Subject: Laser welding robot for our standard cell

Hello,

We sell about 300 laser welding cells a year to sheet-metal shops. We now want a robot of our own for them: a floor-mounted six-axis arm, a welding head that wobbles the beam, and a perforated fixture table. The controller, laser source and chiller come from others.

The arm must carry 20 kg at its tool flange and reach 1.64 m from its base axis to the wrist centre. We need at least 150°/s on the three main axes and 300°/s on the wrist axes, and positions that repeat within ±0.1 mm. It has to face any direction round its base, yet a control fault must never let it wind up its cables. Without the head it may weigh 250 kg, which is what our erectors can lift.

It bolts to our floor plates with four M16 on a 250 mm square. The tool flange is ISO 9409-1-50-4-M6. The laser fibre has a QBH plug, a 50 µm core and an aperture of 0.12 at most; we want a spot under 0.3 mm and a wobble 5 mm wide. Supplies are 200 V three-phase, water at 4 bar and argon at 1 bar. There is spatter, grinding dust and some splashing, so the arm should be IP54.

Our customers weld flat parts up to 900 x 700 mm. They own clamps for 28 mm holes at 50 mm pitch in 12 mm plate.

It will be made in our foundry and machine shop. The milling tools there are short and cannot get down beside a tall wall, and aluminium goes to an outside firm for heat treatment. Arm, head and table together should cost us no more than €25,000 to build.

Regards

---

**What 20 kg at 1.64 m asks**

The links follow from the reach: J1 to J2 112 mm, J2 to J3 735, J3 to J5 795, which makes 1642 mm. The tool flange lies 105 further.

The payload alone puts 20 x 9.81 x 1.635 = 321 N m on J2. With the links' own weight, and the welding head's besides, I estimate 954 N m, still to be tested. The J2 reducer is rated at 1000, so 46 N m are left. That is 46 / (9.81 x 0.735) = 6 kg at the elbow. Everything beyond the shoulder therefore has to be light.

**Where the links and motors go**

| Choice | Taken | Weighed | Why it loses |
|---|---|---|---|
| Lower arm | One link beside the forearm | A fork round it | A fork needs a second cored casting, and a second bearing at each joint. Beside a single link the forearm passes 68 mm clear, or 54 when J4 has rolled it, and folds ±160° |
| J5 and J6 motors | In the forearm, with belts | At the elbow's axis, with nested shafts | Moving two 1.2 kg motors back from 609 and 525 mm saves 1.2 x 9.81 x 1.134 = 13 N m, 3% of J3's rating, and costs long hollow shafts |
| Turret | Turntable and shoulder bracket | One casting | The cheek stands 351 mm above the deck, and short tools cannot reach the deck beside it |
| J1 stop | A stop that is dragged along | A fixed block | A 20 mm dog at radius 133 meets a 14 mm block asin(17/133) = 7.3° early, which leaves only ±172.7° |

**Six drives**

| Axis | Motor | Gearing | Needed, estimate | Rated / peak, N m | Speed |
|---|---|---|---|---|---|
| J1 | 1.5 kW | spur 24:78, hollow cycloidal; 116:1 | acceleration only | 430 / 1280 | 197°/s |
| J2 | 3 kW | cycloidal 141:1 | 954 | 1000 / 2500 | 175°/s |
| J3 | 1 kW | cycloidal 164:1 | 391 | 412 / 1029 | 180°/s |
| J4 | 200 W | belt 44:90, strain wave 50:1 | 43 | 48 / 137 | 350°/s |
| J5 | 200 W | belt 1:1, strain wave 100:1 | 46 | 48 / 107 | 360°/s |
| J6 | 200 W | belt, mitre pair, strain wave 80:1 | set by the load's offset | 29 / 56 | 450°/s |

J5 holds 20 kg at 48 / 196 = 0.245 m from its axis, so the load's centre may lie up to 140 mm beyond the flange, less a little for the wrist's own weight. J6 holds it 29 / 196 = 0.148 m off its axis.

Belts and gears sit ahead of the reducers, which divide their play. The J1 gears have 0.12 mm of backlash at radius 58.5. Through 35.75:1 that is 0.12 / 58.5 / 35.75 x 1642 = 0.09 mm at full reach, or ±0.05.

The cost aim makes J4, J5 and J6 share one motor, though J6 needs only 29 / (80 x 0.75) = 0.48 of its 0.64 N m.

**Joints that don't slip or tilt**

The J2 and J3 output screws would crush an aluminium arm, so they bear on steel rings. At J2, twelve M12 at 77 kN hold 12 x 77 x 0.12 x 0.053 = 5.9 kN m by friction, against a peak of 2.5.

The J4 unit's own bearing takes 580 N m of tilt. J3's peak torque asks about 830, by estimate. A second crossed roller bearing, 120 x 150 x 16 and good for 2900, sits in the elbow's nose. Its outer ring has 0.1 mm of clearance and is clamped last, so the two bearings don't fight.

The lower arm is a closed box with 12 mm walls, about 140 wide at the waist and 60 deep. If all of J1's peak passed through it, the shear there would be 1280 / (2 x 0.128 x 0.048 x 0.012) = 9 MPa, before the hand holes raise it. The forearm's tube, 114 across with 7 mm walls, sees 1029 N m / 59,300 mm³ = 17 MPa.

**A full turn at J1, and a stop to save its cables**

A steel dog under the turntable drags a slider along a curved trough on the base. The slider floats 8.5° each way, more than the 7.3° that the dog's width costs, so J1 has ±180° and is stopped at ±181.2°. There the slider folds a 16 x 2 mm steel tube. The arm holds an estimated 765 J at full load, reach and speed, and in a control fault the drive pushes on with 1280 N m at the tubes' radius of 138. At about 30 kN a tube must therefore fold by at least 765 / (30 − 1280 / 138) = 37 mm. One 40 mm long would fold by only 26; these are 60 long and in the same proportion fold by 39. That takes 30 x 39 = 1170 J, against 765 from the arm and 362 from the drive, 1127 in all. A crushing test must confirm the 30 kN and the 39 mm. The tube is the weakest piece, and is renewed after a crash.

**Beam and table**

Two f 100 lenses make a collimator of f 51, and the focus lens is f 250. The spot is 0.05 x 250 / 51 = 0.25 mm. The parallel beam is 2 x 51 x 0.12 = 12 mm across, which suits 20 mm galvanometer mirrors. A window in a drawer takes the spatter.

The table is 1200 mm square, to leave room for clamps round a 900 x 700 part. Its 12 mm top has 23 x 23 holes. With the nozzle plumb, the focus reaches 112 + √(1530² − 670²) + 178 = 1665 mm from J1. A full-size part set 100 mm in from the near edge has its far corner at 1600.

**Materials and processes at 300 a year**

| Pieces | Material | Process | What it asks of the shape |
|---|---|---|---|
| Base | cast iron | sand casting, milling | one core; chills under heavy bosses |
| Turntable, shoulder bracket, guard | ductile iron | sand casting, milling | draft; 3 mm on machined faces |
| Lower arm, elbow, forearm, wrist, covers, connector boxes | A356, T6 outside | sand casting, milling | cores held mostly through windows that are needed anyway |
| Cable cover | ABS V0 | injection moulding | 3 mm walls, leaning notches |
| Head blocks, adapter | 6061-T6 | milling; the outer ones anodised | pocket corners for stout cutters |
| Hubs, flanges, shafts, nozzle | C45, 42CrMo4, 6061-T6, stainless steel 304, copper | turning, drilling | steps that fall from one end where possible |
| J1 gears | 16MnCr5 | hobbing, case-hardening | bores ground last |
| Plates and clamp rings | S235, C45, 6061-T6 | laser, some milling | flat outlines |
| Table | S235 | laser, welding | faced and reamed after welding |

The closed boxes need cores, which rules out plain dies; patterns also cost far less to spread over 300 sets. One side cover serves both sides of the forearm.

Servos, reducers, bearings, belts, seals, connectors, lenses and galvanometers are bought.

**Cables and hoses**

Power and encoder trunks run separately, with plugs that cannot be swapped. Two rise through a fixed tube in J1. Two thinner ones, 13 and 8 mm, double back round the J2 hub and the J3 reducer in bends that roll as the joints turn. Four leads pass through J4 in a plastic liner. Fibre, water, gas and the head's cable run outside, on threads provided along the arm.

**Assembly and service**

1. Fit cable tube, J1 reducer and stop to the base, then the turret and J1 motor.
2. Fit the J2 reducer, guard and motor, then the lower arm.
3. Build the elbow on the bench and bolt it on.
4. Bolt on the forearm by twelve screws from outside; it comes off the same way.
5. Fit wrist, fork cheek and motors; slide the motors to tighten the belts.
6. Draw in the cables, close the last covers, and add the head, built in clean air.

The arm is lifted by three M12 eye bolts. J1's zero block must be off until the arm is anchored: it keeps the eye bolt beside it from seating, and covers one floor anchor. Two screws hold it, and its dowels bring it back to its place. Each axis is zeroed with a pin or a blade.

**Check against the brief**

| Target | Verdict |
|---|---|
| 20 kg | To be tested; with the head on as well, J2, J3 and J5 have only 4 to 5% in hand at rest |
| 1.64 m | Met, 1642 mm |
| 150 and 300°/s | Met by the drives' top speeds; slowest are J2 at 175 and J4 at 350. Under full load to be tested |
| ±0.1 mm | To be tested |
| Any direction, cables safe | ±180° met. Cables: to be tested at J1, whose tubes take 1170 J by estimate against 1127; missed at J2 and J3 in a fault at full speed; missed at J4, J5 and J6, which have only the controller's limits and no hard stops. J4 and J6 need dragged stops like J1's, whose size and room have to be worked out; J6 may lose some travel. J5 turns only ±140°, so a fixed stop that folds will do, once it is sized for the head and load |
| Arm 250 kg | About 220 by estimate; to be weighed |
| M16 square, tool flange, QBH | Met: four 18 mm holes on a 250 mm square; four M6 on a 50 mm circle, with a 31.5 mm recess and a 6 mm pin; a bought QBH receiver |
| Spot 0.3, wobble 5 mm | 0.25 by calculation; the wobbling beam clears the tip by about 1 mm; to be tested |
| Water, argon, 200 V | Provided for; to be tested |
| IP54 | To be tested; cable cover and guard only keep sparks off, and the motors and plugs under them are sealed themselves |
| 900 x 700 parts, clamps | Met on the top; the table's side plates have the same holes but are 10 mm thick, so the clamps don't suit them: they must become 12 mm plate |
| €25,000 | Not costed; bought parts, castings and shop hours must be added up before release. Served by sand castings, one wrist motor used three times, one shared side cover and a single mould |

The J2 and J3 buffers stop a slow overrun, not a crash at full speed, which could hurt someone. Each needs a piece behind it that folds, as at J1, sized for the arm's energy with the drive and the arm's weight still pushing; its place beside the trunks is still to be found, and it may cost some travel.

Weak spots I accept:
- The table's far 250 mm, and more at its far corners, is out of reach for a plumb nozzle, and serves for clamps.
- J6's motor also turns with J5. With both at top speed it could need 6060 rpm against its 6000, so the controller must hold J6 back slightly.
- The lens pair's tolerance moves the focus by up to about 6 mm, which the nozzle's ±10 mm slide takes up.

Not yet in the model that follows, and each holds up its release:
- folding stops at J2 and J3
- dragged stops at J4 and J6, and a fixed one at J5
- 12 mm side plates on the table

design.py (build123d, millimetres) builds the pieces and their assembly, and ends with product, the parts list, where each made piece names the folder of its shop programs. Its other words: bodies: what moves as one, the first standing still; joins: how the copies of a body hold; joints: a tree, each at 0 in the pose drawn; stops: copies that meet at the end of a range; couples: gears, screws, belts and cables; followers: pushed along until they touch; cables: drawn only; order: each copy with the way it comes from, and how far; show: about six seconds of the product at work; stands: false if it is held, hung or bolted down; mounted: what a wall, door or bench holds; pushed: stays until it is moved on; yearly: how many are made in a year; spec: the ratings, loads, sizes and flows of such a product; drives: what moves each axis; tools: tool points with their payload. Part 1 of 5:

FILE: design.py
"""Six-axis laser welding robot, 20 kg at 1.64 m, with its wobble head and its fixture table."""
import math
from functools import cache
from typing import NamedTuple

from build123d import *


# ---------------------------------------------------------------- how sizes are written
# A level is a coordinate along an axis; a spot is the other two coordinates, in the order x, y, z.

PITCH = {3: 0.5, 4: 0.7, 5: 0.8, 6: 1, 8: 1.25, 10: 1.5, 12: 1.75, 16: 2}  # metric coarse
CLEAR = {3: 3.4, 4: 4.5, 5: 5.5, 6: 6.6, 8: 9, 10: 11, 12: 13.5}  # clearance holes
SINK = {3: 6, 4: 8, 5: 10, 6: 11, 8: 14.5, 10: 17.5, 12: 20}  # counterbores
HEAD = {3: (5.5, 2.5), 4: (7, 3), 5: (8.5, 4), 6: (10, 5), 8: (13, 6), 10: (16, 8), 12: (18, 10), 16: (24, 14)}  # ISO 4762 head and key
WASHER = {4: (4.3, 9, 0.8), 5: (5.3, 10, 1)}  # ISO 7089: bore, outside, thickness
LEAD = 0.5  # lead-in chamfer of bores, spigots and shaft ends
EDGE = 0.5  # cut edges that a hand meets are broken by this much; small pieces are tumbled instead
DOWEL_SLOT = 1
RAMP = 30  # slope of the edges that slide over an O-ring, degrees
DRAFT = 1.5  # of cast walls, degrees
STOCK = 3  # on cast faces that are machined
CENTRE = [(0, 0)]


def polar(radius, angle, about=(0, 0)):
    return about[0] + radius * math.cos(math.radians(angle)), about[1] + radius * math.sin(math.radians(angle))


def ring(d, count, start=0, about=(0, 0)):
    return [polar(d / 2, start + 360 * k / count, about) for k in range(count)]


def grid(us, vs):
    return [(u, v) for u in us for v in vs]


def point(axis, level, spot=(0, 0)):
    return Vector(*{"X": (level, *spot), "Y": (spot[0], level, spot[1]), "Z": (*spot, level)}[axis[-1]])


def place(way, level, spot=(0, 0), turn=0):
    """A place whose z points along way, such as "-Y"."""
    plane = Plane(point(way, level, spot), x_dir=(0, 1, 0) if way[1] == "X" else (1, 0, 0), z_dir=point(way, int(way[0] + "1")))
    return plane.location * Rot(0, 0, turn)


class Holes(NamedTuple):
    """Round cuts from level start to level end. Kinds: drill, tap, ream (each blind or through), sink, bore, seat (a bore that fits), track (a ring-shaped face) and ramp (a flat cone on a hole's edge)."""
    name: str
    kind: str
    d: float
    axis: str
    start: float
    end: float
    at: list = CENTRE
    through: bool = False
    cored: float = 0  # what is open already, or what stands inside a track
    fine: float = 0  # pitch of a fine thread

    @property
    def way(self):
        return "-+"[self.start > self.end] + self.axis

    @property
    def pitch(self):
        return self.fine or PITCH[self.d]


class Flat(NamedTuple):
    """A rectangle (u0, v0, u1, v1) milled from level start down to level end: an open face, or a pocket with corners of radius r."""
    name: str
    axis: str
    start: float
    end: float
    span: tuple
    r: float = 0
    way = Holes.way


class Pocket(NamedTuple):
    """An outline milled from level start down to level end."""
    name: str
    axis: str
    start: float
    end: float
    outline: list
    through: bool = False


class Ramp(NamedTuple):
    """A lead-in from level start down to level end, on an edge that lies along y at x = edge and looks toward -x."""
    name: str
    start: float
    end: float
    edge: float
    sides: tuple
    axis = "Z"

    @property
    def foot(self):
        return self.edge + abs(self.end - self.start) / math.tan(math.radians(RAMP))


class Bevel(NamedTuple):
    """The edge of a face at level start, broken down to level end along a line of corners."""
    name: str
    axis: str
    start: float
    end: float
    line: list


class Dowels(NamedTuple):
    """Parallel pins that stand half in each piece; the joint lies at level, and way points from the piece that they are pressed into to the other."""
    name: str
    d: int
    length: int
    way: str
    level: float
    at: list

    def holes(self, side):
        """Side -1 is the piece that grips them, and 1 the one that slips over them, whose holes are 1 deeper."""
        deep = self.length / 2 + (side > 0)
        return Holes(self.name + " holes", "ream", self.d, self.way[1], self.level, self.level + side * int(self.way[0] + "1") * deep, self.at)

    def slotted(self, pilot=None, top=None):
        """For the piece that slips over them, right through it if its top is given. A pilot, or else the first pin's hole, locates it; the last pin only clocks it, in a slot that points there."""
        holes = self.holes(1)._replace(start=top, end=self.level, through=True) if top else self.holes(1)
        (u, v), (u0, v0) = self.at[-1], pilot or self.at[0]
        ends = ring(DOWEL_SLOT, 2, math.degrees(math.atan2(v - v0, u - u0)), (u, v))
        slot = Pocket(self.name + " slot", holes.axis, holes.start, holes.end, [(*end, self.d / 2) for end in ends], holes.through)
        return [slot] if pilot else [holes._replace(at=self.at[:1]), slot]


class Screws(NamedTuple):
    """Socket cap screws of grade 12.9, set with thread locker, at half torque where they bear on aluminium. Their heads, or their washers, bear at level and look along way."""
    name: str
    d: int
    length: int
    way: str
    level: float
    at: list
    washer: tuple = ()

    @property
    def sign(self):
        return int(self.way[0] + "1")

    @property
    def places(self):
        return [place(self.way, self.level, spot) for spot in self.at]

    @property
    def washers(self):
        return [(self.name + " washer", *range(1, len(self.at) + 1))] if self.washer else []

    def clear(self, end, start=None):
        return Holes(self.name + " holes", "drill", CLEAR[self.d], self.way[1], self.level if start is None else start, end, self.at, True)

    def sunk(self, start):
        return Holes(self.name + " counterbores", "sink", SINK[self.d], self.way[1], start, self.level, self.at)

    def tapped(self, start, through=None):
        end = self.level - self.sign * (self.length + math.ceil(1.5 * PITCH[self.d])) if through is None else through
        return Holes(self.name + " threads", "tap", self.d, self.way[1], start, end, self.at, through is not None)


class Round(NamedTuple):
    """A turned shape: its outside and its bore as (diameter, level), both from the low end to the high end."""
    outside: list
    inside: list = []


class Plate(NamedTuple):
    """An outline that stands from level start to level end."""
    outline: list
    axis: str
    start: float
    end: float


def steps(start, *rest):
    """(diameter, level) corners of cylinders in a row: the first level, then each diameter with the level where it ends."""
    levels = [start, *(z for _, z in rest)]
    return [corner for (d, z), before in zip(rest, levels) for corner in ((d, before), (d, z))]


def eased(shape):
    """The half section of a turned shape as (radius, level), its square outer corners chamfered."""
    (_, low), (_, high) = shape.outside[0], shape.outside[-1]
    corners = [Vector(d / 2, z) for d, z in shape.outside + (shape.inside or [(0, low), (0, high)])[::-1]]
    section = []
    for before, here, after in zip(corners[-1:] + corners, corners, corners[1:] + corners[:1]):
        come, go = here - before, after - here
        size = min(LEAD, 0.4 * come.length, 0.4 * go.length)
        square = here.X > 0 and come.normalized().cross(go.normalized()).Z > 0.99
        section += [here - come.normalized() * size, here + go.normalized() * size] if square else [here]
    return [(p.X, p.Y) for p in section]


def corners(*points):
    """Circles for an outline through corners (u, v, radius), anticlockwise."""
    circles = []
    for before, here, after in zip(points[-1:] + points, points, points[1:] + points[:1]):
        come, go = (Vector(*here[:2]) - Vector(*before[:2])).normalized(), (Vector(*after[:2]) - Vector(*here[:2])).normalized()
        radius = math.copysign(here[2], come.cross(go).Z) if len(here) > 2 else 0
        centre = Vector(*here[:2]) + Vector(-come.Y - go.Y, come.X + go.X) * (radius / (1 + come.dot(go)))
        circles.append((centre.X, centre.Y, radius))
    return circles


def oblong(u0, v0, u1, v1, r=0):
    """Circles for a rectangle with round corners; a slot has two."""
    return list(dict.fromkeys((round(u, 6), round(v, 6), r) for u, v in ((u1 - r, v0 + r), (u1 - r, v1 - r), (u0 + r, v1 - r), (u0 + r, v0 + r))))


def band(circles, inset=0):
    """A band drawn anticlockwise round circles (u, v, radius; negative in a hollow): for each, (start, middle, end) of its arc."""
    circles = [(u, v, r - inset) for u, v, r in circles]
    normals = [math.degrees(math.atan2(b[1] - a[1], b[0] - a[0]) - math.acos(round((a[2] - b[2]) / math.dist(a[:2], b[:2]), 13))) for a, b in zip(circles, circles[1:] + circles[:1])]
    arcs = []
    for (u, v, r), first, last in zip(circles, normals[-1:] + normals, normals):
        turn = (last - first) % 360 - 360 * (r < 0)
        arcs.append([polar(r, first + turn * share, (u, v)) for share in (0, 0.5, 1)])
    return arcs


def outline(circles, axis="Z", level=0, inset=0):
    """The face inside such a band, or inside one circle, square to the axis."""
    if len(circles) == 1:
        return Face(Wire.make_circle(circles[0][2] - inset, Plane(place("+" + axis, level, circles[0][:2], 45))))
    arcs, edges = [[point(axis, level, p) for p in arc] for arc in band(circles, inset)], []
    for arc, following in zip(arcs, arcs[1:] + arcs[:1]):
        if (arc[0] - arc[2]).length > 1e-6:
            edges.append(Edge.make_three_point_arc(*arc))
        if (arc[2] - following[0]).length > 1e-6:
            edges.append(Edge.make_line(arc[2], following[0]))
    return Face(Wire(edges))


def slab(circles, axis, start, end, draft=0, inset=0, mode=Mode.ADD):
    """Extrudes an outline from level start to level end, narrowing by its draft."""
    face, way = outline(circles, axis, start, inset), point(axis, math.copysign(1, end - start))
    extrude(face if face.normal_at().dot(way) > 0 else -face, abs(end - start), taper=draft, mode=mode)


def spin(circles, axis="Z", at=(0, 0), mode=Mode.ADD):
    """Revolves an outline of (radius, level) about an axis through the spot."""
    revolve(place("+" + axis, 0, at, 45) * outline(circles, "Y"), Axis(point(axis, 0, at), point(axis, 1)), mode=mode)


def turned(shape, axis="Z", at=(0, 0), mode=Mode.ADD):
    spin(corners(*eased(shape)), axis, at, mode)


def post(d, axis, start, end, at=CENTRE, draft=0, mode=Mode.ADD):
    """Cylinders at the spots from level start to level end; with draft they narrow toward the end."""
    height, low = abs(end - start), (Align.CENTER, Align.CENTER, Align.MIN)
    with Locations(*[place("-+"[end > start] + axis, start, spot, 45) for spot in at]):
        if draft:
            Cone(d / 2, d / 2 - height * math.tan(math.radians(draft)), height, align=low, mode=mode)
        else:
            Cylinder(d / 2, height, align=low, mode=mode)


def machine(cuts):
    """Takes the listed faces, pockets and holes out of the piece that is being built."""
    for cut in cuts:
        down = math.copysign(1, cut.end - cut.start)
        if isinstance(cut, Flat):
            slab(oblong(*cut.span, cut.r), cut.axis, cut.start, cut.end, mode=Mode.SUBTRACT)
            continue
        if isinstance(cut, Pocket):
            slab(cut.outline, cut.axis, cut.start, cut.end, mode=Mode.SUBTRACT)
            continue
        if isinstance(cut, Ramp):
            slab(corners((cut.edge, cut.start), (cut.foot, cut.start), (cut.edge, cut.end)), "Y", *cut.sides, mode=Mode.SUBTRACT)
            continue
        if cut.kind == "track":
            spin(oblong(cut.cored / 2, min(cut.start, cut.end), cut.d / 2, max(cut.start, cut.end)), cut.axis, cut.at[0], Mode.SUBTRACT)
            continue
        post(cut.d, cut.axis, cut.start, cut.end, cut.at, (90 - RAMP) * (cut.kind == "ramp"), Mode.SUBTRACT)
        if cut.kind == "tap" and not cut.through:  # the tapping drill goes three pitches further
            post(cut.d - cut.pitch, cut.axis, cut.end, cut.end + down * 3 * cut.pitch, cut.at, mode=Mode.SUBTRACT)
        if cut.kind == "ream" and not cut.through:  # the drill before a reamer goes 1 further
            post(cut.d - 0.2, cut.axis, cut.end, cut.end + down, cut.at, mode=Mode.SUBTRACT)
        if cut.kind == "seat":
            post(cut.d + 2 * LEAD, cut.axis, cut.start, cut.start + down * LEAD, cut.at, 45, Mode.SUBTRACT)


# ---------------------------------------------------------------- axes and pose
J2_AT = (112, 490)  # out from J1, and above the floor
LOWER_ARM = 735  # J2 to J3
FOREARM = 795  # J3 to J5
FLANGE = 105  # J5 to the tool flange
LEAN, DIP, AIM = 10, 2, 17  # lower arm from upright, forearm below level, tool from plumb
J3_AT, J5_AT = (0, LOWER_ARM), (FOREARM, 0)

WORLD = Location()
SHOULDER = Pos(J2_AT[0], 0, J2_AT[1])
ARM = SHOULDER * Rot(0, LEAN, 0)  # z runs up the lower arm
ELBOW = ARM * Pos(0, 0, LOWER_ARM) * Rot(0, DIP - LEAN, 0)  # x runs along the forearm
WRIST = ELBOW * Pos(FOREARM, 0, 0) * Rot(0, -AIM - DIP, 0)  # -z runs out through the flange
TABLE = Pos(1312, -75, 0)


# ---------------------------------------------------------------- bought drives
class Servo(NamedTuple):
    """The face is z = 0 and the shaft points up; stator, brake and encoder end so far below the face."""
    name: str
    frame: int
    pilot: int
    pilot_high: int
    pcd: int
    screw: int
    flange: int
    stator: int
    brake: int
    encoder: int
    shaft: int
    shaft_long: int
    key: tuple  # width, length, and how far its middle lies from the face
    grams: tuple  # stator, rotor, brake, encoder

    @property
    def power(self):
        return -(self.stator + self.brake) / 2

    @property
    def signal(self):
        return -self.brake - 8


class Cycloid(NamedTuple):
    """The flange seats on z = 0; the case reaches from -depth to top, and the output face looks up at out."""
    name: str
    ratio: float
    flange: int
    thick: int
    pcd: int
    screw: int
    body: int
    top: int
    pilot: int
    depth: int
    face: int
    out: int
    bolts: list
    bolt: int
    boss: int  # pilot on the output face
    seal: int  # bore of the O-ring in the output face
    input: Round
    grams: tuple  # case, carrier, input


class Wave(NamedTuple):
    """A hollow strain wave unit. The flange seats on z = 0; the output looks up at out, the input down at -tail."""
    name: str
    ratio: int
    flange: int
    thick: int
    pcd: int
    screw: int
    body: int
    depth: float
    face: int
    out: int
    bolts: list
    bolt: int
    bore: int
    input: int
    input_pcd: float
    input_screw: int
    tail: float
    grams: tuple  # housing, output, input


J1_SERVO = Servo("AC servo motor 1.5 kW 200 V 4.77 N m, 5000 rpm at most, IP65, 24 V brake, absolute encoder", 100, 95, 3, 115, 8, 10, 92, 124, 152, 19, 45, (6, 25, 28), (3300, 1100, 1100, 300))
J2_SERVO = Servo("AC servo motor 3 kW 200 V 9.55 N m, 5000 rpm at most, IP65, 24 V brake, absolute encoder", 130, 110, 6, 145, 8, 12, 145, 195, 222, 22, 55, (6, 25, 38), (6000, 2300, 1700, 300))
J3_SERVO = Servo("AC servo motor 1 kW 200 V 3.18 N m, 6000 rpm at most, IP65, 24 V brake, absolute encoder", 80, 70, 3, 90, 5, 8, 82, 113, 135, 19, 35, (6, 25, 20), (1900, 700, 700, 200))
WRIST_SERVO = Servo("AC servo motor 200 W 200 V 0.64 N m, 6000 rpm at most, IP65, 24 V brake, absolute encoder", 60, 50, 3, 70, 4, 7, 50, 78, 97, 11, 30, (4, 14, 21), (550, 200, 350, 100))
SOCKET_HIGH, SOCKET_WIDE = 12, 16  # the motors' keyed sockets
ROTOR_THREAD, ROTOR_TAPPED = 6, 16  # in the shaft end of the J2 and J3 motors

J1_MOTOR_ANGLE = 137
J1_BOLTS = [polar(78, J1_MOTOR_ANGLE + group + step) for group in (60, 180, 300) for step in (-15, 0, 15)]
J1_CYCLOID = Cycloid("hollow cycloidal reducer 100C, 36.75 to 1, 980 N m", 36.75, 254, 18, 234, 8, 214, 50, 200, 20, 212, 57, J1_BOLTS, 10, 0, 201,
                     Round(steps(-10, (62, 52), (86, 62), (60, 89)), steps(-10, (49, 89))), (8600, 10200, 1000))
J2_CYCLOID = Cycloid("cycloidal reducer 100N, 141 to 1, 1000 N m", 141, 190, 24, 175, 8, 160, 52, 160, 18, 144, 60, ring(106, 12, 15), 12, 60, 75,
                     Round(steps(-58, (40, -2), (20, 42)), steps(-58, (22, -10), (6.6, 42))), (5200, 7400, 450))
J3_CYCLOID = Cycloid("cycloidal reducer 42N, 164 to 1, 412 N m", 164, 159, 16, 146, 6, 133, 28, 133, 24, 112, 35, ring(78, 9), 10, 44, 53,
                     Round(steps(-41, (32, -2), (16, 20)), steps(-41, (19, -10), (6.6, 20))), (2600, 3500, 180))
CASE_SCREWS = 16
CORD, GROOVE_DEEP, GROOVE_WIDE, O_RING_SUNK = 3, 2.4, 4, 1.2  # O-rings; the other faces that shut in grease, belts, cells or optics take flange sealant
J4_WAVE = Wave("strain wave reducer, hollow unit SHG 32, 50 to 1, 99 N m", 50, 147, 11, 132, 5, 115, 32.5, 97, 25, ring(72, 12), 5, 36, 54, 45, 4, 39.5, (2200, 1400, 900))  # its bearing takes 580 N m of tilt
J5_WAVE = Wave("strain wave reducer, hollow unit SHG 20, 100 to 1, 52 N m", 100, 95, 8, 84, 3, 74, 25.5, 62, 19, ring(46, 12, 15), 4, 21, 34, 27.5, 3, 31.5, (900, 300, 170))
J6_WAVE = Wave("strain wave reducer, hollow unit SHG 17, 80 to 1, 29 N m", 80, 84, 7, 74, 3, 64, 28.5, 54, 20, ring(40, 8, 22.5), 3, 19, 32, 25.5, 3, 35.5, (680, 200, 120))
WAVE_SCREWS, WAVE_PROUD = 12, 3  # the output stands proud of its housing, as a pilot

# bearings and lip seals: bore, outside, width
TIGHT = 0.02  # interference of a bearing's ring; half of it on a small shaft or in a small seat
SLIP, FLOAT = 0.02, 0.5  # a support bearing's outer ring slides in its seat and stands clear of the shoulder, so that it never fights the reducer's own
J1_BEARING, J5_BEARING, CROSS_BEARING = (60, 78, 10), (40, 62, 12), (12, 28, 8)
J4_BEARING, J4_SHOULDERS = (120, 150, 16), (127, 141.5)  # a crossed roller that stands 2900 N m of tilt; J3's peak torque asks 830
J1_SEAL, J2_SEAL, J3_SEAL, DUST_SEAL = (45, 62, 8), (40, 55, 8), (32, 47, 7), (172, 182, 6)
CONE_LESS, CONE_LONG = 3.5, 5  # the cone on a shaft that enters its seal against the lip, DIN 3760

# HTD 3M belts, 9 wide
BELT_PITCH, BELT_WIDE, BELT_LAND, BELT_BACK, BELT_TOOTH = 3, 9, 0.38, 0.8, 1.1
PULLEY_TEETH, J4_PULLEY_TEETH = 44, 90
J4_BELT, J5_BELT, J6_BELT = (119, 74.75), (168, 186), (224, 270)  # teeth, and distance between the pulleys
BELT_FROM_MOTOR = 25  # from a motor's face to the middle of its belt
PULLEY_LOW, PULLEY_FACE, PULLEY_RIM = -14, 10.3, 1.2  # the hub's end from the belt's middle; the teeth's width; a flange, which only the motors' pulleys have
RING_FLOOR, RING_SEAT = -0.5, 3  # a ring pulley's seat on its shaft, and its screws', from the belt's middle
MITRE_MODULE, MITRE_TEETH, MITRE_FACE, MITRE_BACK, MITRE_BORE = 1.5, 20, 7, 30, 10
MITRE_KEY = (3, 10, 23)  # width, length, middle from the apex

# ---------------------------------------------------------------- base
BASE_TOP, BASE_WEB, BASE_ROOF, BASE_REAR, BASE_HALF, FOOT_HIGH = 160, 130, 200, -253, 156, 20
BASE_DRUM = corners((0, -STOCK), (143, -STOCK), (142, FOOT_HIGH), (129, 42, 90), (126, BASE_TOP + STOCK), (0, BASE_TOP + STOCK))
BASE_TAIL = corners((-259, -BASE_HALF, 6), (-166, -BASE_HALF, 10), (-166, -86, 30), (-80, -86, 6), (-80, 86, 6), (-166, 86, 30), (-166, BASE_HALF, 10), (-259, BASE_HALF, 6))
BASE_RIM = corners((0, 0), (127, 0), (127, BASE_TOP - 18, 10), (139, BASE_TOP - 6, 10), (139, BASE_ROOF), (0, BASE_ROOF))  # what the core leaves of the drum inside the tail
BASE_SOLE = corners((-200, 1 - BASE_HALF, 6), (-95, 1 - BASE_HALF, 30), (-50, -110, 6), (-50, 110, 6), (-95, BASE_HALF - 1, 30), (-200, BASE_HALF - 1, 6))
ANCHOR = 125  # four M16 anchors on a square of 250
ANCHORS, ANCHOR_BOSS = grid((-ANCHOR, ANCHOR), (-ANCHOR, ANCHOR)), (34, FOOT_HIGH + 1.5)
FOOT_R, FOOT_RIB = 33, (19, 30)
ZERO_SEAT, ZERO_TOP, ZERO_AT = 197, 212, polar(138, 236)  # a 6 mm pin, pushed up through the block beside the drain, finds J1's zero
ZERO_BLOCK = Plate(corners((-192, -92, 10), (-192, -146, 4), (-166, -146, 4), (-68, -124, 4), (-68, -104, 4), (-140, -92, 4)), "Z", ZERO_SEAT, ZERO_TOP)  # it stands on the tail, clear of the trough
ZERO_SCREWS = Screws("Zero block screw", 6, 16, "+Z", 205.5, [(-178, -110), (-178, -128)])
ZERO_DOWELS = Dowels("Zero block dowel", 6, 16, "+Z", ZERO_SEAT, [(-178, -98), (-178, -140)])
PAD_TOP = BASE_ROOF + 12
# J1's stop: a dog under the turntable drags a slider along a curved trough, so that J1 has its full turn; 1.2 degrees further on, the slider meets a steel tube.
# The tube is the weakest piece of the stop: it folds, and takes the arm's energy at full load, reach and speed. It is renewed after a crash
TROUGH_ANGLE, TROUGH_R, TROUGH_HALF, TROUGH_WALL, TROUGH_END = 163, 138, 12, 5, 10  # its middle, its slot's radius and half width, and the thickness of its side walls and of its end walls
TROUGH_SEAT, TROUGH_FLOOR, TROUGH_REAR, TROUGH_ROOF = PAD_TOP - 20, PAD_TOP - 16, -179, 174
CRUSH_D, CRUSH_WALL, CRUSH_LONG, CRUSH_ANGLE = 16, 2, 60, 28
SLIDER_FLOAT, SLIDER_PLAY, SLIDER_NOSE, SLIDER_SHOULDER, SLIDER_TOP = 8.5, 0.05, 7, PAD_TOP + 1.5, PAD_TOP + 13.5  # it floats so many degrees each way; the dog stands over its shoulder and the turntable over its nose, and they keep it down
TROUGH_SCREWS = Screws("Trough screw", 10, 25, "+Z", PAD_TOP - 11, grid((TROUGH_REAR + 13,), (-30, 10, 50)))
TROUGH_DOWELS = Dowels("Trough dowel", 10, 24, "+Z", TROUGH_SEAT, grid((TROUGH_REAR + 13,), (-10, 30)))


def trough_slot(r):
    """Circles for the slot with corners of radius r; it runs out straight, and ends square to each tube."""
    ends = [(*polar(CRUSH_LONG / 2 - r, TROUGH_ANGLE + side * (CRUSH_ANGLE + 90), polar(TROUGH_R + out * (TROUGH_HALF - r), TROUGH_ANGLE + side * CRUSH_ANGLE)), r) for side, out in ((-1, -1), (-1, 1), (1, 1), (1, -1))]
    return [*ends[:2], (0, 0, TROUGH_R + TROUGH_HALF), *ends[2:], (0, 0, TROUGH_HALF - TROUGH_R)]


def slider_corner(side, out, r=2):
    """The circle in one of the slider's corners; its ends meet the tubes squarely."""
    radius = TROUGH_R + out * (TROUGH_HALF - SLIDER_PLAY - r)
    return *polar(radius, side * (CRUSH_ANGLE - SLIDER_FLOAT - math.degrees(math.asin((CRUSH_LONG / 2 + r) / radius)))), r


def trough_corner(side, out, r=3):
    return *polar(CRUSH_LONG / 2 + TROUGH_END - r, TROUGH_ANGLE + side * (CRUSH_ANGLE + 90), polar(TROUGH_R + out * (TROUGH_HALF + TROUGH_WALL - r), TROUGH_ANGLE + side * CRUSH_ANGLE)), r


TROUGH = Plate([trough_corner(-1, -1), trough_corner(-1, 1), (TROUGH_REAR + 10, 58, 10), (TROUGH_REAR + 10, -35, 10), trough_corner(1, 1), trough_corner(1, -1), (0, 0, TROUGH_HALF + TROUGH_WALL - TROUGH_R)],
               "Z", TROUGH_SEAT, PAD_TOP)
TROUGH_SLOT = Pocket("slot", "Z", PAD_TOP, TROUGH_FLOOR, trough_slot(4))
TROUGH_CUTS = [TROUGH_SLOT, TROUGH_SCREWS.sunk(PAD_TOP), TROUGH_SCREWS.clear(TROUGH_SEAT), *TROUGH_DOWELS.slotted(top=PAD_TOP)]
SLIDER = Plate([slider_corner(-1, -1), slider_corner(-1, 1), (0, 0, TROUGH_R + TROUGH_HALF - SLIDER_PLAY), slider_corner(1, 1), slider_corner(1, -1), (0, 0, TROUGH_HALF - SLIDER_PLAY - TROUGH_R)], "Z", TROUGH_FLOOR, SLIDER_TOP)
SLIDER_CUTS = [Flat("shoulder", "Z", SLIDER_TOP, SLIDER_SHOULDER, (TROUGH_R - 22, y, TROUGH_R + 22, y + 22), 6.5) for y in (SLIDER_NOSE, -SLIDER_NOSE - 22)]
# The arm, without its head, is lifted by three slings on M12 eye bolts to DIN 580, good for 240 kg each at a slant: two in the base's tail and one on top of the shoulder bracket.
# For that the lower arm leans 35 degrees back with the forearm hanging behind it, and the brakes hold it; the eyes come out once it is anchored.
# The zero block is off until then: it would keep the eye beside it from seating, and it covers an anchor
EYE_THREAD, EYE_DEEP, EYE_SEAT, BASE_EYES = 12, 23, 32, grid((-215,), (-115, 115))


def eye_cuts(top, level, at):
    return [Holes("eye bolt seats", "bore", EYE_SEAT, "Z", top, level, at), Holes("eye bolt threads", "tap", EYE_THREAD, "Z", level, level - EYE_DEEP, at)]


J1_CASE = Screws("J1 case screw", 8, 25, "+Z", BASE_TOP + 9, ring(J1_CYCLOID.pcd, CASE_SCREWS, 11.25))
TUBE_SCREWS = Screws("J1 tube screw", 4, 12, "+Z", BASE_WEB + 5, ring(66, 4, 45))
J1_TUBE = Round(steps(BASE_WEB - 14, (47.95, BASE_WEB), (78, TUBE_SCREWS.level), (J1_SEAL[0], 276 - CONE_LONG)) + [(J1_SEAL[0] - CONE_LESS, 276)], steps(BASE_WEB - 14, (39, 276)))
TUBE_CUTS = [TUBE_SCREWS.clear(BASE_WEB)]
BASE_TRUNKS, BUNG = ((16, (5, -5)), (14, (-6.5, 6.5))), (40, 18)  # the trunks in the tube, and the bung that grips and seals them
DRAIN_ANGLE, DRAIN_HIGH, DRAIN_OUT, DRAIN_LOW = 228, 187, 143, 128
PLATE_FACE = BASE_REAR - 4
CONNECTOR_PLATE = Plate(oblong(-150, 4, 150, 196, 4), "X", PLATE_FACE, BASE_REAR)
PLATE_SCREWS = Screws("Connector plate screw", 5, 12, "-X", PLATE_FACE, grid((-141, 141), (12, 100, 188)) + grid((0,), (12, 188)))
BOX_AT, CABLE_HOLE = [(-52, 112), (52, 112)], 44
BOX_HALF, BOX_LONG, BOX_WALL, BOX_CORNERS = (43, 59), 129, 5, grid((-33, 33), (-46, 46))
BOX_SCREWS = Screws("Connector box screw", 5, 14, "+X", BASE_REAR, [(y + u, z + v) for y, z in BOX_AT for u, v in BOX_CORNERS])
SOCKET_FLANGE, SOCKET_BODY, SOCKET_DEEP, SOCKET_HOLES = oblong(-21.5, -56.5, 21.5, 56.5, 4), (-17, -41, 17, 41), 24, grid((-16, 16), (-51.5, 51.5))  # size 16B bulkhead connector
SOCKET_SCREWS = Screws("Connector screw", 4, 10, "-X", PLATE_FACE - BOX_LONG - 3, [(y + u, z + v) for y, z in BOX_AT for u, v in SOCKET_HOLES])
BOARD_THICK, STANDOFF = 1.6, 8
BATTERY_BOARD, BATTERY_HOLES = (68, 84), grid((-29, 29), (-37, 37))
CELLS, CELL_HOLDER_HOLES = (-20, 2), ((-23.24, 6), (23.24, -6))  # two AA holders
BATTERY_AT, BATTERY_PLUG, PLUG_HIGH = (0, 112), (12, 34), 7
BATTERY_SCREWS = Screws("Battery board screw", 3, 6, "+X", BASE_REAR + STANDOFF + BOARD_THICK, [(u + BATTERY_AT[0], v + BATTERY_AT[1]) for u, v in BATTERY_HOLES])
EARTH_SCREW = Screws("Earth screw", 5, 12, "-X", PLATE_FACE, [(-112, 60)])  # a stud for the earth alone
LUG_THICK, SPRING_WASHER, EARTH_NUT, TOOTHED_WASHER = 1, (5.1, 9.2, 1.2), (5, 8, 4.7), (5.3, 10, 0.6)
TAIL_WALL, BOND_HIGH = -181, TOOTHED_WASHER[2] + LUG_THICK  # a casting's earth lug lies on a toothed washer
BASE_BOND = Screws("Base earth screw", 5, 10, "-X", TAIL_WALL - BOND_HIGH, [(-95, 60)])  # in the tail's thick corner

CONNECTOR_FACE = Flat("connector face", "X", -260, BASE_REAR, (-160, -2, 160, 204))
BASE_CUTS = [
    Flat("underside", "Z", -STOCK - 1, 0, (-262, -160, 160, 160)),
    Holes("anchor holes", "drill", 18, "Z", 0, FOOT_HIGH + 2, ANCHORS, True),
    Holes("floor dowel holes", "ream", 12, "Z", 0, 12, grid((-150,), (-100, 100))),
    Flat("zero block seat", "Z", 214, ZERO_SEAT, (-194, -162, -100, -86), 10),
    Flat("trough seat", "Z", 214, TROUGH_SEAT, (TROUGH_REAR - 1, -71, -72, 96), 10.5),
    Holes("reducer face", "bore", 258, "Z", 214, BASE_TOP, cored=180),
    Holes("reducer seat", "seat", J1_CYCLOID.pilot, "Z", BASE_TOP, BASE_TOP - 22, cored=190),
    Holes("tube face", "bore", 84, "Z", BASE_WEB + STOCK + 1, BASE_WEB),
    Holes("tube seat", "seat", 48, "Z", BASE_WEB, BASE_WEB - 15, through=True, cored=40),
    J1_CASE.tapped(BASE_TOP), TUBE_SCREWS.tapped(BASE_WEB), ZERO_SCREWS.tapped(ZERO_SEAT), ZERO_DOWELS.holes(-1),
    TROUGH_SCREWS.tapped(TROUGH_SEAT, TROUGH_ROOF), TROUGH_DOWELS.holes(-1), *eye_cuts(BASE_ROOF + 1, BASE_ROOF - 2, BASE_EYES),
    CONNECTOR_FACE,
    PLATE_SCREWS.tapped(BASE_REAR), BASE_BOND.tapped(TAIL_WALL)]
ZERO_CUTS = [ZERO_SCREWS.sunk(ZERO_TOP), ZERO_SCREWS.clear(ZERO_SEAT), *ZERO_DOWELS.slotted(top=ZERO_TOP), Holes("zeroing hole", "ream", 6, "Z", ZERO_TOP, ZERO_SEAT, [ZERO_AT], True)]
PLATE_CUTS = [PLATE_SCREWS.clear(BASE_REAR), BOX_SCREWS.clear(PLATE_FACE), Holes("cable holes", "drill", CABLE_HOLE, "X", BASE_REAR, PLATE_FACE, BOX_AT, True),
              BATTERY_SCREWS.tapped(BASE_REAR, PLATE_FACE), Holes("earth stud thread", "tap", EARTH_SCREW.d, "X", BASE_REAR, PLATE_FACE, EARTH_SCREW.at, True)]
BOX_CUTS = [
    Flat("mouth", "X", STOCK + 1, 0, (-45, -61, 45, 61)),
    Holes("box screw threads", "tap", BOX_SCREWS.d, "X", 0, -12, BOX_CORNERS),
    Flat("connector face", "X", -BOX_LONG - STOCK - 1, -BOX_LONG, (-45, -61, 45, 61)),
    Flat("connector window", "X", -BOX_LONG, 9 - BOX_LONG, (-18, -42, 18, 42), 5),
    Holes("connector screw threads", "tap", SOCKET_SCREWS.d, "X", -BOX_LONG, 9 - BOX_LONG, SOCKET_HOLES)]

# ---------------------------------------------------------------- turret
CARRIER = BASE_TOP + J1_CYCLOID.out
DECK, DECK_R, SKIRT, STEP_R = 272, 148, 226, 120  # the turntable's top and rim
MODULE, PINION_TEETH, GEAR_TEETH, BACKLASH = 1.5, 24, 78, 0.06
J1_MOTOR_AT = polar(MODULE * (PINION_TEETH + GEAR_TEETH) / 2, J1_MOTOR_ANGLE)
GEAR_LOW, GEAR_HIGH, GEAR_ROOM = 222, 237, 240
GEAR_BLANK = Round(steps(GEAR_LOW, (MODULE * (GEAR_TEETH + 2), GEAR_HIGH)), steps(GEAR_LOW, (60.02, GEAR_HIGH)))
GEAR_SCREWS = Screws("J1 gear screw", 5, 16, "+Z", GEAR_HIGH - 6, ring(75, 6))
GEAR_CUTS = [GEAR_SCREWS.sunk(GEAR_HIGH), GEAR_SCREWS.clear(GEAR_LOW)]
PINION_LOW, PINION_HIGH, PINION_TOP, PINION_SCREW = 221, 239, 262, 251
PINION_BLANK = Round(steps(PINION_LOW, (MODULE * (PINION_TEETH + 2), PINION_HIGH), (32, PINION_TOP)), steps(PINION_LOW, (J1_SERVO.shaft, PINION_TOP)))
PINION_CUTS = [Holes("set screw thread", "tap", 5, "Y", 16, 8, [(0, PINION_SCREW)], True)]
J1_OUT = Screws("J1 output screw", 10, 60, "+Z", DECK - 12, J1_BOLTS)  # these and the bracket's screws bear on the iron, with sealant under their heads
J1_MOTOR = Screws("J1 motor screw", 8, 22, "+Z", DECK + J1_SERVO.flange, ring(J1_SERVO.pcd, 4, J1_MOTOR_ANGLE + 45, J1_MOTOR_AT))
BRACKET_SCREWS = Screws("Bracket screw", 12, 50, "-Z", 242, [(80, -6), (128, -6), (76, 30), (123, 35), (64, 60), (104, 72)])
BRACKET_DOWELS = Dowels("Bracket dowel", 10, 24, "+Z", DECK, [(103, 12), (90, 52)])
BRACKET_FOOT = (50, -26, 149, 90)
JUNCTION_ANGLE, JUNCTION_OUT, JUNCTION = 225, 108, (40, 64, 66)
JUNCTION_SCREWS = Screws("Turret junction screw", 4, 16, "+Z", DECK + 6, ring(40, 2, JUNCTION_ANGLE + 90, polar(JUNCTION_OUT + 6, JUNCTION_ANGLE)))
HOOD_SCREWS = Screws("Cable cover screw", 5, 12, "+Z", DECK + 3, [(-132, -46), (-15, -76)], WASHER[5])
HOOD_RECESSES = (oblong(-160, -53, -125, -14, 7), oblong(-22, -83, 11, -69, 7))  # round its screws
HOOD_NEAR, HOOD_STEP, HOOD_FAR, HOOD_WALL = -130, -66, -30, 3
HOOD_FILLET = HOOD_WALL / 2  # in its inside corners; the edges over them are rounded by one wall more
HOOD_LOW = corners((-3, DECK - 15, 6), (-6, 406, 6), (-142, 362, 26), (-144, DECK - 15, 6))
HOOD_HIGH = corners((-7, 340, 6), (-9, 420, 6), (-85, 420, 60), (-122, 365, 6), (-122, 340, 6))
HOOD_NOTCHES = (("Y", HOOD_FAR, -120, -96, 342), ("Y", HOOD_FAR, -73, -10, 346), ("X", -4, -126, -90, 362))  # wall, foot from and to, top: for the motor leads and the trunks
NOTCH_LEAN = 3  # of their edges, where the mould's halves shut on each other
# The dog is a tempered steel pin that stands on the floor of a bored socket. The socket's wall takes the blow, and the screw only keeps the dog from dropping out
DOG_D, DOG_PLAY, DOG_R, DOG_LOW, DOG_TOP = 20, 0.03, 133, SKIRT - 12, SKIRT + 32
DOG_SOCKETS = ring(2 * DOG_R, 12, TROUGH_ANGLE - 90)[:10]  # the last lies opposite the trough; the dog and a second such pin, set in two of the others, limit J1 to a sector in steps of 30 degrees
DOG_AT, DOG = DOG_SOCKETS[-1], Round(steps(DOG_LOW, (DOG_D - DOG_PLAY, DOG_TOP)))
DOG_SCREW = Screws("J1 stop dog screw", 5, 45, "-Z", DOG_LOW + 5.5, [DOG_AT])
DOG_CUTS = [DOG_SCREW._replace(at=CENTRE).sunk(DOG_LOW), DOG_SCREW._replace(at=CENTRE).clear(DOG_TOP)]
J1_NIPPLE, J1_SEAL_AT = (28, 42), 260
J1_SPACER = (J1_BEARING[0] + 0.1, 65, GEAR_ROOM - GEAR_HIGH)  # between the gear and the bearing

TURNTABLE_CUTS = [
    Flat("underside", "Z", CARRIER - 7, CARRIER - 3, (-122, -122, 122, 122)),
    Holes("carrier seat", "seat", J1_CYCLOID.face, "Z", CARRIER - 3, CARRIER, cored=110),
    Holes("gear room", "bore", 126, "Z", CARRIER, GEAR_ROOM, cored=40),
    Holes("bearing seat", "seat", J1_BEARING[1] + SLIP, "Z", GEAR_ROOM, GEAR_ROOM + J1_BEARING[2] + FLOAT, cored=40),
    Holes("inner ring relief", "bore", 73, "Z", GEAR_ROOM + J1_BEARING[2] + FLOAT, J1_SEAL_AT - J1_SEAL[2], cored=40),
    Holes("seal seat", "seat", J1_SEAL[1], "Z", J1_SEAL_AT - J1_SEAL[2], J1_SEAL_AT, cored=40),
    BRACKET_SCREWS.sunk(CARRIER - 3), BRACKET_SCREWS.clear(DECK + STOCK),
    Holes("zeroing hole", "ream", 6, "Z", SKIRT, SKIRT + 12, [ZERO_AT]),
    Holes("dog face", "track", 2 * DECK_R + 2, "Z", SKIRT - STOCK - 1, SKIRT, cored=2 * STEP_R + 2),
    Holes("dog sockets", "seat", DOG_D, "Z", SKIRT, DOG_TOP, DOG_SOCKETS), DOG_SCREW._replace(at=DOG_SOCKETS).tapped(DOG_TOP),
    Flat("deck", "Z", DECK + STOCK + 1, DECK, (-150, -150, 152, 150)),
    Holes("tube hole", "bore", 47, "Z", DECK, 258, through=True, cored=38),
    Holes("motor seat", "seat", J1_SERVO.pilot, "Z", DECK, DECK - 4, [J1_MOTOR_AT]),
    Holes("pinion room", "bore", 43, "Z", DECK - 4, CARRIER - 1, [J1_MOTOR_AT], True),
    J1_OUT.sunk(DECK), J1_OUT.clear(CARRIER), J1_MOTOR.tapped(DECK), JUNCTION_SCREWS.tapped(DECK), HOOD_SCREWS.tapped(DECK),
    BRACKET_DOWELS.holes(-1),
    Holes("grease way", "tap", 6, "Z", DECK, DECK - 8, [J1_NIPPLE]), Holes("grease way", "drill", 5, "Z", DECK - 8, GEAR_ROOM, [J1_NIPPLE], True)]

CHEEK_FACE, J2_SEAT, CHEEK_BACK, J2_MOTOR_FACE = BRACKET_FOOT[1], -20, 12, 45
CHEEK = [(141, DECK - 11, 8), (189, 296, -40), (80, 480, 152), (170, 599, 24), (*J2_AT, 120), (5, 335, -45), (58, DECK - 11, 8)]
CHEEK_RIM = 12
J2_CASE = Screws("J2 case screw", 8, 50, "-Y", J2_SEAT - J2_CYCLOID.thick - 10, ring(J2_CYCLOID.pcd, CASE_SCREWS, 11.25, J2_AT))
J2_MOTOR = Screws("J2 motor screw", 8, 25, "+Y", J2_MOTOR_FACE + J2_SERVO.flange, ring(J2_SERVO.pcd, 4, 45, J2_AT))
J2_DRAW = Screws("J2 draw bolt", ROTOR_THREAD, 65, "-Y", J2_SEAT - J2_CYCLOID.input.outside[-1][1], [J2_AT])
J2_NIPPLE, J2_DRAIN, J2_SEAL_AT = (110, 298), polar(74, 90, J2_AT), 34  # new grease rises from the cheek's foot and drives the old out at the top
LAND_FACE, LAND_R, LAND_TONGUE = CHEEK_FACE - 1.5, 116, corners((122, 390), (126, 343, 10), (178, 352, 10), (184, 410))  # a raised land round the reducer
HORN = (60, 108)  # from J2; with the lower arm upright, a 10 mm pin through the horn enters the arm and finds J2's zero
J2_ZERO = Holes("zeroing hole", "ream", 10, "Y", CHEEK_FACE, CHEEK_BACK + 2, [(J2_AT[0] + HORN[0], J2_AT[1] + HORN[1])], True)
BRACKET_TOOLING = Holes("tooling holes", "drill", 9, "Y", CHEEK_FACE, CHEEK_BACK + 2, [(88, 345), *J2_ZERO.at], True)  # they go right through
BRACKET_CUTS = [
    Holes("reducer face", "bore", 214, "Y", LAND_FACE - 1, J2_SEAT, [J2_AT], cored=145),
    Holes("reducer seat", "seat", J2_CYCLOID.pilot, "Y", J2_SEAT, 1, [J2_AT], cored=36),
    J2_CASE.tapped(J2_SEAT),
    Holes("accessory threads", "tap", 10, "Y", LAND_FACE, LAND_FACE + 16, [(139, 358), (163, 364)]),
    Holes("grease nipple thread", "tap", 8, "Y", CHEEK_FACE, -12, [J2_NIPPLE], fine=1),
    Holes("motor face", "bore", 172, "Y", J2_MOTOR_FACE + STOCK + 1, J2_MOTOR_FACE, [J2_AT], cored=36),
    Holes("motor seat", "seat", J2_SERVO.pilot, "Y", J2_MOTOR_FACE, J2_MOTOR_FACE - 7, [J2_AT], cored=36),
    Holes("seal seat", "seat", J2_SEAL[1], "Y", J2_MOTOR_FACE - 7, J2_SEAL_AT - J2_SEAL[2], [J2_AT], cored=36),
    Holes("input gear hole", "bore", 46, "Y", J2_SEAL_AT - J2_SEAL[2], 0, [J2_AT], True, 36),
    J2_MOTOR.tapped(J2_MOTOR_FACE),
    Holes("drain", "tap", 8, "Y", J2_MOTOR_FACE, J2_MOTOR_FACE - 11, [J2_DRAIN], fine=1), Holes("drain", "drill", 7, "Y", J2_MOTOR_FACE - 11, 1, [J2_DRAIN], True),
    Flat("foot", "Z", DECK - 7, DECK, (48, -28, 151, 92)),
    BRACKET_SCREWS.tapped(DECK), *BRACKET_DOWELS.slotted(),
    Holes("grease way", "drill", 12, "Z", DECK, J2_AT[1] - J2_CYCLOID.pilot / 2 + 1, [(J2_NIPPLE[0], -6)], True),
    *eye_cuts(J2_AT[1] + 128, J2_AT[1] + 118, [(J2_AT[0], (CHEEK_FACE + CHEEK_BACK) / 2)]), J2_ZERO]

ARM_IN, ARM_OUT, ARM_SKIN, ARM_WALL = -160, -220, -238, 12  # the lower arm's inner face, its joint with the cover, the cover's face
GUARD_FACE, GUARD_PART, GUARD_SEAT = ARM_IN + 3, -132, J2_SEAT - J2_CYCLOID.thick
GUARD = corners((0, GUARD_FACE), (113, GUARD_FACE), (113.7, GUARD_PART), (112.8, -100, 20), (102.6, -66, 20), (102, GUARD_SEAT + STOCK), (0, GUARD_SEAT + STOCK))
GUARD_ROOM = corners((0, GUARD_FACE - 1), (107.5, GUARD_FACE - 1), (106, -100, 14), (96.4, -68, 20), (96, J2_CASE.level - STOCK), (70.5, J2_CASE.level - STOCK), (70, -40), (0, -40))
GUARD_BOWL = [(-90, -133, 83), (6, -100, 17)]  # solid iron: its two flanks are J2's stops
GUARD_SCREWS = J2_CASE._replace(at=ring(J2_CYCLOID.pcd, CASE_SCREWS, 11.25))
# The trunks rise along the back of the bowl, through a clamp, and enter the guard at its lowest point, which their rolling bend never reaches
ENTRY_AT, ENTRY_SLOPE, ENTRY_WINDOW, ROLL_AT = (-38, -130), 45, (-45, 24), 185  # the clamp and the run's slope; the window's ends; where the bend stands as drawn, in degrees round J2
CLAMP_HIGH, CLAMP_ASIDE = 35, 23  # of a twin clamp: its height, and how far its screw lies from the trunks
GUARD_CLAMP_SCREW = Screws("Guard clamp screw", 5, 45, "+Y", GUARD_PART + CLAMP_HIGH, [polar(CLAMP_ASIDE, ENTRY_SLOPE + 90, ENTRY_AT)])

GUARD_CUTS = [
    Holes("screw face", "bore", 190, "Y", J2_CASE.level - STOCK - 1, J2_CASE.level, cored=166),
    Holes("seat", "track", 208, "Y", GUARD_SEAT + STOCK + 1, GUARD_SEAT, cored=154),
    GUARD_SCREWS.clear(J2_CASE.level, GUARD_SEAT)._replace(name="case screw holes"),
    Holes("mouth", "bore", 156, "Y", GUARD_SEAT + STOCK + 1, GUARD_SEAT, cored=138),
    Holes("pilot", "seat", J2_CYCLOID.body + 0.1, "Y", GUARD_SEAT, J2_CASE.level - STOCK - 1, through=True, cored=138),
    GUARD_CLAMP_SCREW.tapped(GUARD_PART)]

# ---------------------------------------------------------------- lower arm
ARM_OUTLINE = [(0, 0, 117), (-1085, 250, 1200), (1090, 650, -1000), (*J3_AT, 92), (330, 625, 405), (-630, 320, -600), (-281, 262, -250)]
J2_FACE = J2_SEAT - J2_CYCLOID.out
J3_SEAT = -85
J3_FACE = J3_SEAT - J3_CYCLOID.out
J2_HUB, J3_HUB, J3_NIPPLE = 152, 100, J3_FACE - 16
# The output screws bear on steel rings, and are tightened in full: they hold 6000 N m at J2 and 2250 at J3, which is more than an emergency stop asks
RING_THICK, J2_RING_SEAT, J3_RING_SEAT = 5, J2_FACE - 22, J3_FACE - 52
J2_OUT = Screws("J2 output screw", J2_CYCLOID.bolt, 50, "-Y", J2_RING_SEAT - RING_THICK, J2_CYCLOID.bolts)
J3_OUT = Screws("J3 output screw", J3_CYCLOID.bolt, 75, "-Y", J3_RING_SEAT - RING_THICK, [(x, z + LOWER_ARM) for x, z in J3_CYCLOID.bolts])
J2_RING, J3_RING = Plate([(0, 0, 65)], "Y", J2_OUT.level, J2_RING_SEAT), Plate([(*J3_AT, 50)], "Y", J3_OUT.level, J3_RING_SEAT)
J2_RING_CUTS = [Holes("bore", "drill", 82, "Y", J2_OUT.level, J2_RING_SEAT, through=True), J2_OUT.clear(J2_RING_SEAT)]
J3_RING_CUTS = [Holes("bore", "drill", 56, "Y", J3_OUT.level, J3_RING_SEAT, [J3_AT], True), J3_OUT.clear(J3_RING_SEAT)]
J2_PIN, J3_PIN = polar(61, 270), polar(41, 100)
J2_DOWEL, J3_DOWEL = Dowels("J2 dowel", 8, 16, "-Y", J2_FACE, [J2_PIN]), Dowels("J3 dowel", 8, 16, "-Y", J3_FACE, [(J3_PIN[0], J3_PIN[1] + LOWER_ARM)])
ARM_WELLS = ((J2_RING, 156), (J3_RING, 116))  # each screw well is a tube that ties the arm's two faces together
ARM_WINDOWS = [[(0, -92, 11)], [(39, 262, 25), (39, 290, 25)], [(39, 430, 25)], [(40, 645, 11)]]  # core prints, and the hand holes over the cable clamps
ARM_COVER_SCREWS = Screws("Arm cover screw", 5, 60, "+Y", ARM_IN - 8, [(-28, 160), (96, 160), (-12, 400), (88, 400), (-56, 585), (75, 570)])
STOP_R, STOP_SUNK, STOP_SLEEVE, STOP_BUSH = 142, 25, (16.5, 28, 50), (28, 46, 23)  # 3 to 4 degrees past their ranges, J2's bush meets the guard's bowl and J3's the elbow's lug
STOP_SCREWS = Screws("Stop screw", 16, 75, "+Y", ARM_IN - STOP_SUNK + STOP_SLEEVE[2], [polar(STOP_R, 81), polar(STOP_R, 270, J3_AT)])
TRUNK_AT, TRUNK_GAP, ARM_TRUNKS = (28, -197), 12, (13, 8)  # where the first trunk climbs the arm, how far the second lies from it, their diameters
SLOT, SLOTS_AT, SLOT_WAYS = (-26, -13, 26, 13), [(26, 92), (0, LOWER_ARM - 69)], (5, -7)  # a cable slot, its two places, and how far toward the hub each trunk crosses it
CLAMP_SCREWS = Screws("Cable clamp screw", 5, 45, "-Y", ARM_IN - ARM_WALL - CLAMP_HIGH, grid((TRUNK_AT[0] + CLAMP_ASIDE,), (262, 430)))
BOND_BOSS = ARM_IN - 18
ARM_BOND = Screws("Arm earth screw", 5, 10, "-Y", BOND_BOSS - BOND_HIGH, [(52, 288)])
NOTCH = 2.5  # half the width of a zeroing notch; a blade laid into the two that face each other finds the zero of J3, J4 or J6
ARM_CUTS = [
    Flat("cover face", "Y", ARM_OUT - STOCK - 1, ARM_OUT, (-119, -119, 119, LOWER_ARM + 94)),
    Holes("J2 ring seat", "bore", 131, "Y", J2_RING_SEAT - STOCK - 1, J2_RING_SEAT),
    Holes("J3 ring seat", "bore", 101, "Y", J3_RING_SEAT - STOCK - 1, J3_RING_SEAT, [J3_AT]),
    Holes("J3 grease pocket", "bore", 44, "Y", J3_RING_SEAT, J3_NIPPLE, [J3_AT]),
    Holes("earth seat", "bore", 18, "Y", BOND_BOSS - STOCK - 1, BOND_BOSS, ARM_BOND.at), ARM_BOND.tapped(BOND_BOSS),
    Flat("J2 hub face", "Y", J2_FACE + STOCK + 1, J2_FACE, (-77, -77, 77, 77)),
    Flat("J3 hub face", "Y", J3_FACE + STOCK + 1, J3_FACE, (-51, LOWER_ARM - 51, 51, LOWER_ARM + 51)),
    Holes("J2 pilot", "seat", J2_CYCLOID.boss, "Y", J2_FACE, J2_FACE - 6),
    Holes("J3 pilot", "seat", J3_CYCLOID.boss, "Y", J3_FACE, J3_FACE - 6, [J3_AT]),
    J2_OUT.clear(J2_RING_SEAT, J2_FACE), J3_OUT.clear(J3_RING_SEAT, J3_FACE), *J2_DOWEL.slotted(CENTRE[0]), *J3_DOWEL.slotted(J3_AT),
    Holes("J3 grease way", "tap", 6, "Y", J3_FACE - 6, J3_NIPPLE, [J3_AT], True),
    Holes("dust seal track", "track", 184, "Y", ARM_IN + 1, ARM_IN - 1, [J3_AT], cored=170),
    Holes("J2 zeroing hole", "ream", J2_ZERO.d, "Y", ARM_IN, ARM_IN - 7, [HORN]),
    Flat("J3 zeroing notch", "Y", ARM_IN - 1, ARM_IN - 12, (-100, LOWER_ARM - NOTCH, -88.5, LOWER_ARM + NOTCH), NOTCH),  # J3's zero has the forearm square to the lower arm
    *[Flat("cable slot", "Y", ARM_IN + 1, ARM_IN - ARM_WALL - 3, (x + SLOT[0], z + SLOT[1], x + SLOT[2], z + SLOT[3]), SLOT[3]) for x, z in SLOTS_AT],
    Holes("stop sockets", "bore", STOP_SLEEVE[1], "Y", ARM_IN + 1, ARM_IN - STOP_SUNK, STOP_SCREWS.at), STOP_SCREWS.tapped(ARM_IN - STOP_SUNK, ARM_OUT),
    Holes("cable clamp threads", "tap", CLAMP_SCREWS.d, "Y", ARM_IN, ARM_IN - ARM_WALL, CLAMP_SCREWS.at, True),
    ARM_COVER_SCREWS.sunk(ARM_IN + 1), ARM_COVER_SCREWS.clear(ARM_OUT)]

SKIN_WALL, SKIN_EDGE, SKIN_BLEND = 5, 12, 4  # a flat facet runs round the cover's edge
PADS, PAD_SIZE, PAD_TURN = [(34, 260), (15, 540)], (39, 17), 6  # the two oval pads
CAP_R, CAP_HIGH = 92, 22
CAP = corners((0, -CAP_HIGH), (26, -CAP_HIGH, 480), (CAP_R - 0.4, -15, 11), (CAP_R, 0), (CAP_R, STOCK), (0, STOCK))
CAP_ROOM = corners((0, 4 - CAP_HIGH), (26, 4 - CAP_HIGH, 480), (CAP_R - 5.5, -11.4, 7), (CAP_R - 5, STOCK + 1), (0, STOCK + 1))
CAP_HOLES = ring(104, 4, 45)
CAP_SCREWS = Screws("Elbow cap screw", 4, 14, "+Y", ARM_SKIN + 6, ring(104, 4, 45, J3_AT))
ARM_COVER_CUTS = [
    Flat("rim", "Y", ARM_OUT + STOCK + 1, ARM_OUT, (-119, -119, 119, LOWER_ARM + 94)),
    ARM_COVER_SCREWS.tapped(ARM_OUT), CAP_SCREWS.sunk(ARM_SKIN + 10), CAP_SCREWS.clear(ARM_SKIN - STOCK),
    Holes("cap seat", "bore", 2 * CAP_R + 4, "Y", ARM_SKIN - STOCK - 1, ARM_SKIN, [J3_AT])]
CAP_CUTS = [Flat("rim", "Y", STOCK + 1, 0, (-94, -94, 94, 94)), Holes("screw threads", "tap", CAP_SCREWS.d, "Y", 0, -10, CAP_HOLES)]

# ---------------------------------------------------------------- elbow
ELBOW_REAR, J4_SEAT, NOSE, NOSE_END, ELBOW_FAR = -135, 132, 175, 203, 89  # from NOSE to NOSE_END the cone is two rings: one clamps the J4 bearing, and one turns with the forearm
J3_MOTOR_FACE, J3_FLOOR = -40, -58
ELBOW_BODY = corners((0, ELBOW_REAR - STOCK - 2), (92, ELBOW_REAR - STOCK, 4), (137, -28, 230), (76.5, NOSE_END + STOCK), (0, NOSE_END + STOCK))
ELBOW_ROOM = corners((0, -165), (70, -165), (70, -126), (89, -126, 5), (129.5, -28, 223), (93, J4_SEAT - 17, 6), (54.5, J4_SEAT - 17), (54.5, J4_SEAT + STOCK), (72, J4_SEAT + STOCK), (72, 240), (0, 240))
HUMP_AT = (0, 64)
HUMP = corners((0, -30), (56, -30), (69, 65, 420), (45, 168, 90), (12, 199), (0, 199))
HUMP_ROOM = corners((0, -24), (50, -24), (62, 65, 413), (53, J4_SEAT - 18, 6), (0, J4_SEAT - 18))
BARREL = corners((0, GUARD_FACE), (95, GUARD_FACE, 3), (116, -82, 200), (121, 0), (0, 0))
BARREL_ROOM = corners((0, -185), (85, -185), (86, GUARD_FACE + 10), (90.5, GUARD_FACE + 10), (109, -80, 193), (113, -4), (0, -4))
J3_WALL = corners((0, J3_SEAT - STOCK), (83, J3_SEAT - STOCK), (85, -54, 4), (135, -54), (135, -45), (89, -45, 3), (88, J3_MOTOR_FACE - 1, 3), (60, J3_MOTOR_FACE - 1), (59, J3_MOTOR_FACE + STOCK), (0, J3_MOTOR_FACE + STOCK))
ELBOW_RING, ELBOW_MOUTH = 214, 184
J3_CASE = Screws("J3 case screw", 6, 30, "-Y", J3_SEAT - J3_CYCLOID.thick, ring(J3_CYCLOID.pcd, CASE_SCREWS, 11.25))
J3_MOTOR = Screws("J3 motor screw", 5, 18, "+Y", J3_MOTOR_FACE + J3_SERVO.flange, ring(J3_SERVO.pcd, 4, 45))
J3_DRAW = Screws("J3 draw bolt", ROTOR_THREAD, 40, "-Y", J3_SEAT - J3_CYCLOID.input.outside[-1][1], CENTRE)
J3_DRAIN, DRAIN_WAY, DRAIN_PAD, J3_SEAL_AT = (48, -38), -50, -113, J3_MOTOR_FACE - 7  # old grease leaves through a rib, to a plug under the elbow
J4_CASE = Screws("J4 case screw", J4_WAVE.screw, 22, "+X", J4_SEAT + J4_WAVE.thick, ring(J4_WAVE.pcd, WAVE_SCREWS))
J4_FACE = J4_SEAT + J4_WAVE.out
J4_BEARING_AT, J4_RING_FRONT, HUB_D = NOSE - J4_BEARING[2], NOSE + 6, 142
NOSE_FACE, HUB_END = NOSE - 0.2, NOSE - 0.1  # housing and hub end short of the J4 bearing's face, so that the clamp ring and the flange nip its rings
J4_SPACER = Round(steps(J4_CASE.level, (J4_BEARING[1], J4_BEARING_AT)), steps(J4_CASE.level, (J4_SHOULDERS[1], J4_BEARING_AT)))  # faced to suit its unit, so that the two bearings don't fight
J4_RING = Plate([(0, 0, 84)], "X", NOSE, J4_RING_FRONT)
J4_RING_SCREWS = Screws("J4 clamp screw", 3, 12, "+X", J4_RING_FRONT - 3.2, ring(159, 16, 11.25))
J4_BELT_AT = J4_SEAT - J4_WAVE.tail + RING_FLOOR
J4_MOTOR_FACE, J4_MOTOR_AT = J4_BELT_AT - BELT_FROM_MOTOR, (0, J4_BELT[1])
J4_PULLEY_SCREWS = Screws("J4 pulley screw", J4_WAVE.input_screw, 10, "-X", J4_BELT_AT - RING_SEAT, ring(J4_WAVE.input_pcd, 6))
MOUNT_THICK, MOUNT_FOOT, MOUNT_LEG = 10, -28, -16  # the J4 motor's bracket
MOUNT = Plate(corners((MOUNT_FOOT, -22), (MOUNT_LEG, -22, 2), (MOUNT_LEG, 32, 11), (31, 44, 8), (31, J4_BELT[1] + 31, 8), (-31, J4_BELT[1] + 31, 8), (-31, 44, 8), (MOUNT_FOOT, 36, 8)),
              "X", J4_MOTOR_FACE, J4_MOTOR_FACE + MOUNT_THICK)
MOUNT_SCREWS = Screws("J4 bracket screw", 5, 22, "+Y", MOUNT_LEG, grid((J4_MOTOR_FACE + MOUNT_THICK / 2,), (-12, 10)), WASHER[5])  # at half torque; their washers bridge the slots
J4_MOTOR = Screws("J4 motor screw", 4, 16, "-X", J4_MOTOR_FACE - WRIST_SERVO.flange, ring(WRIST_SERVO.pcd, 4, 45, J4_MOTOR_AT))
FENCE = MOUNT_FOOT + 7  # the bracket slides along a milled shoulder, which keeps the motor square to its belt
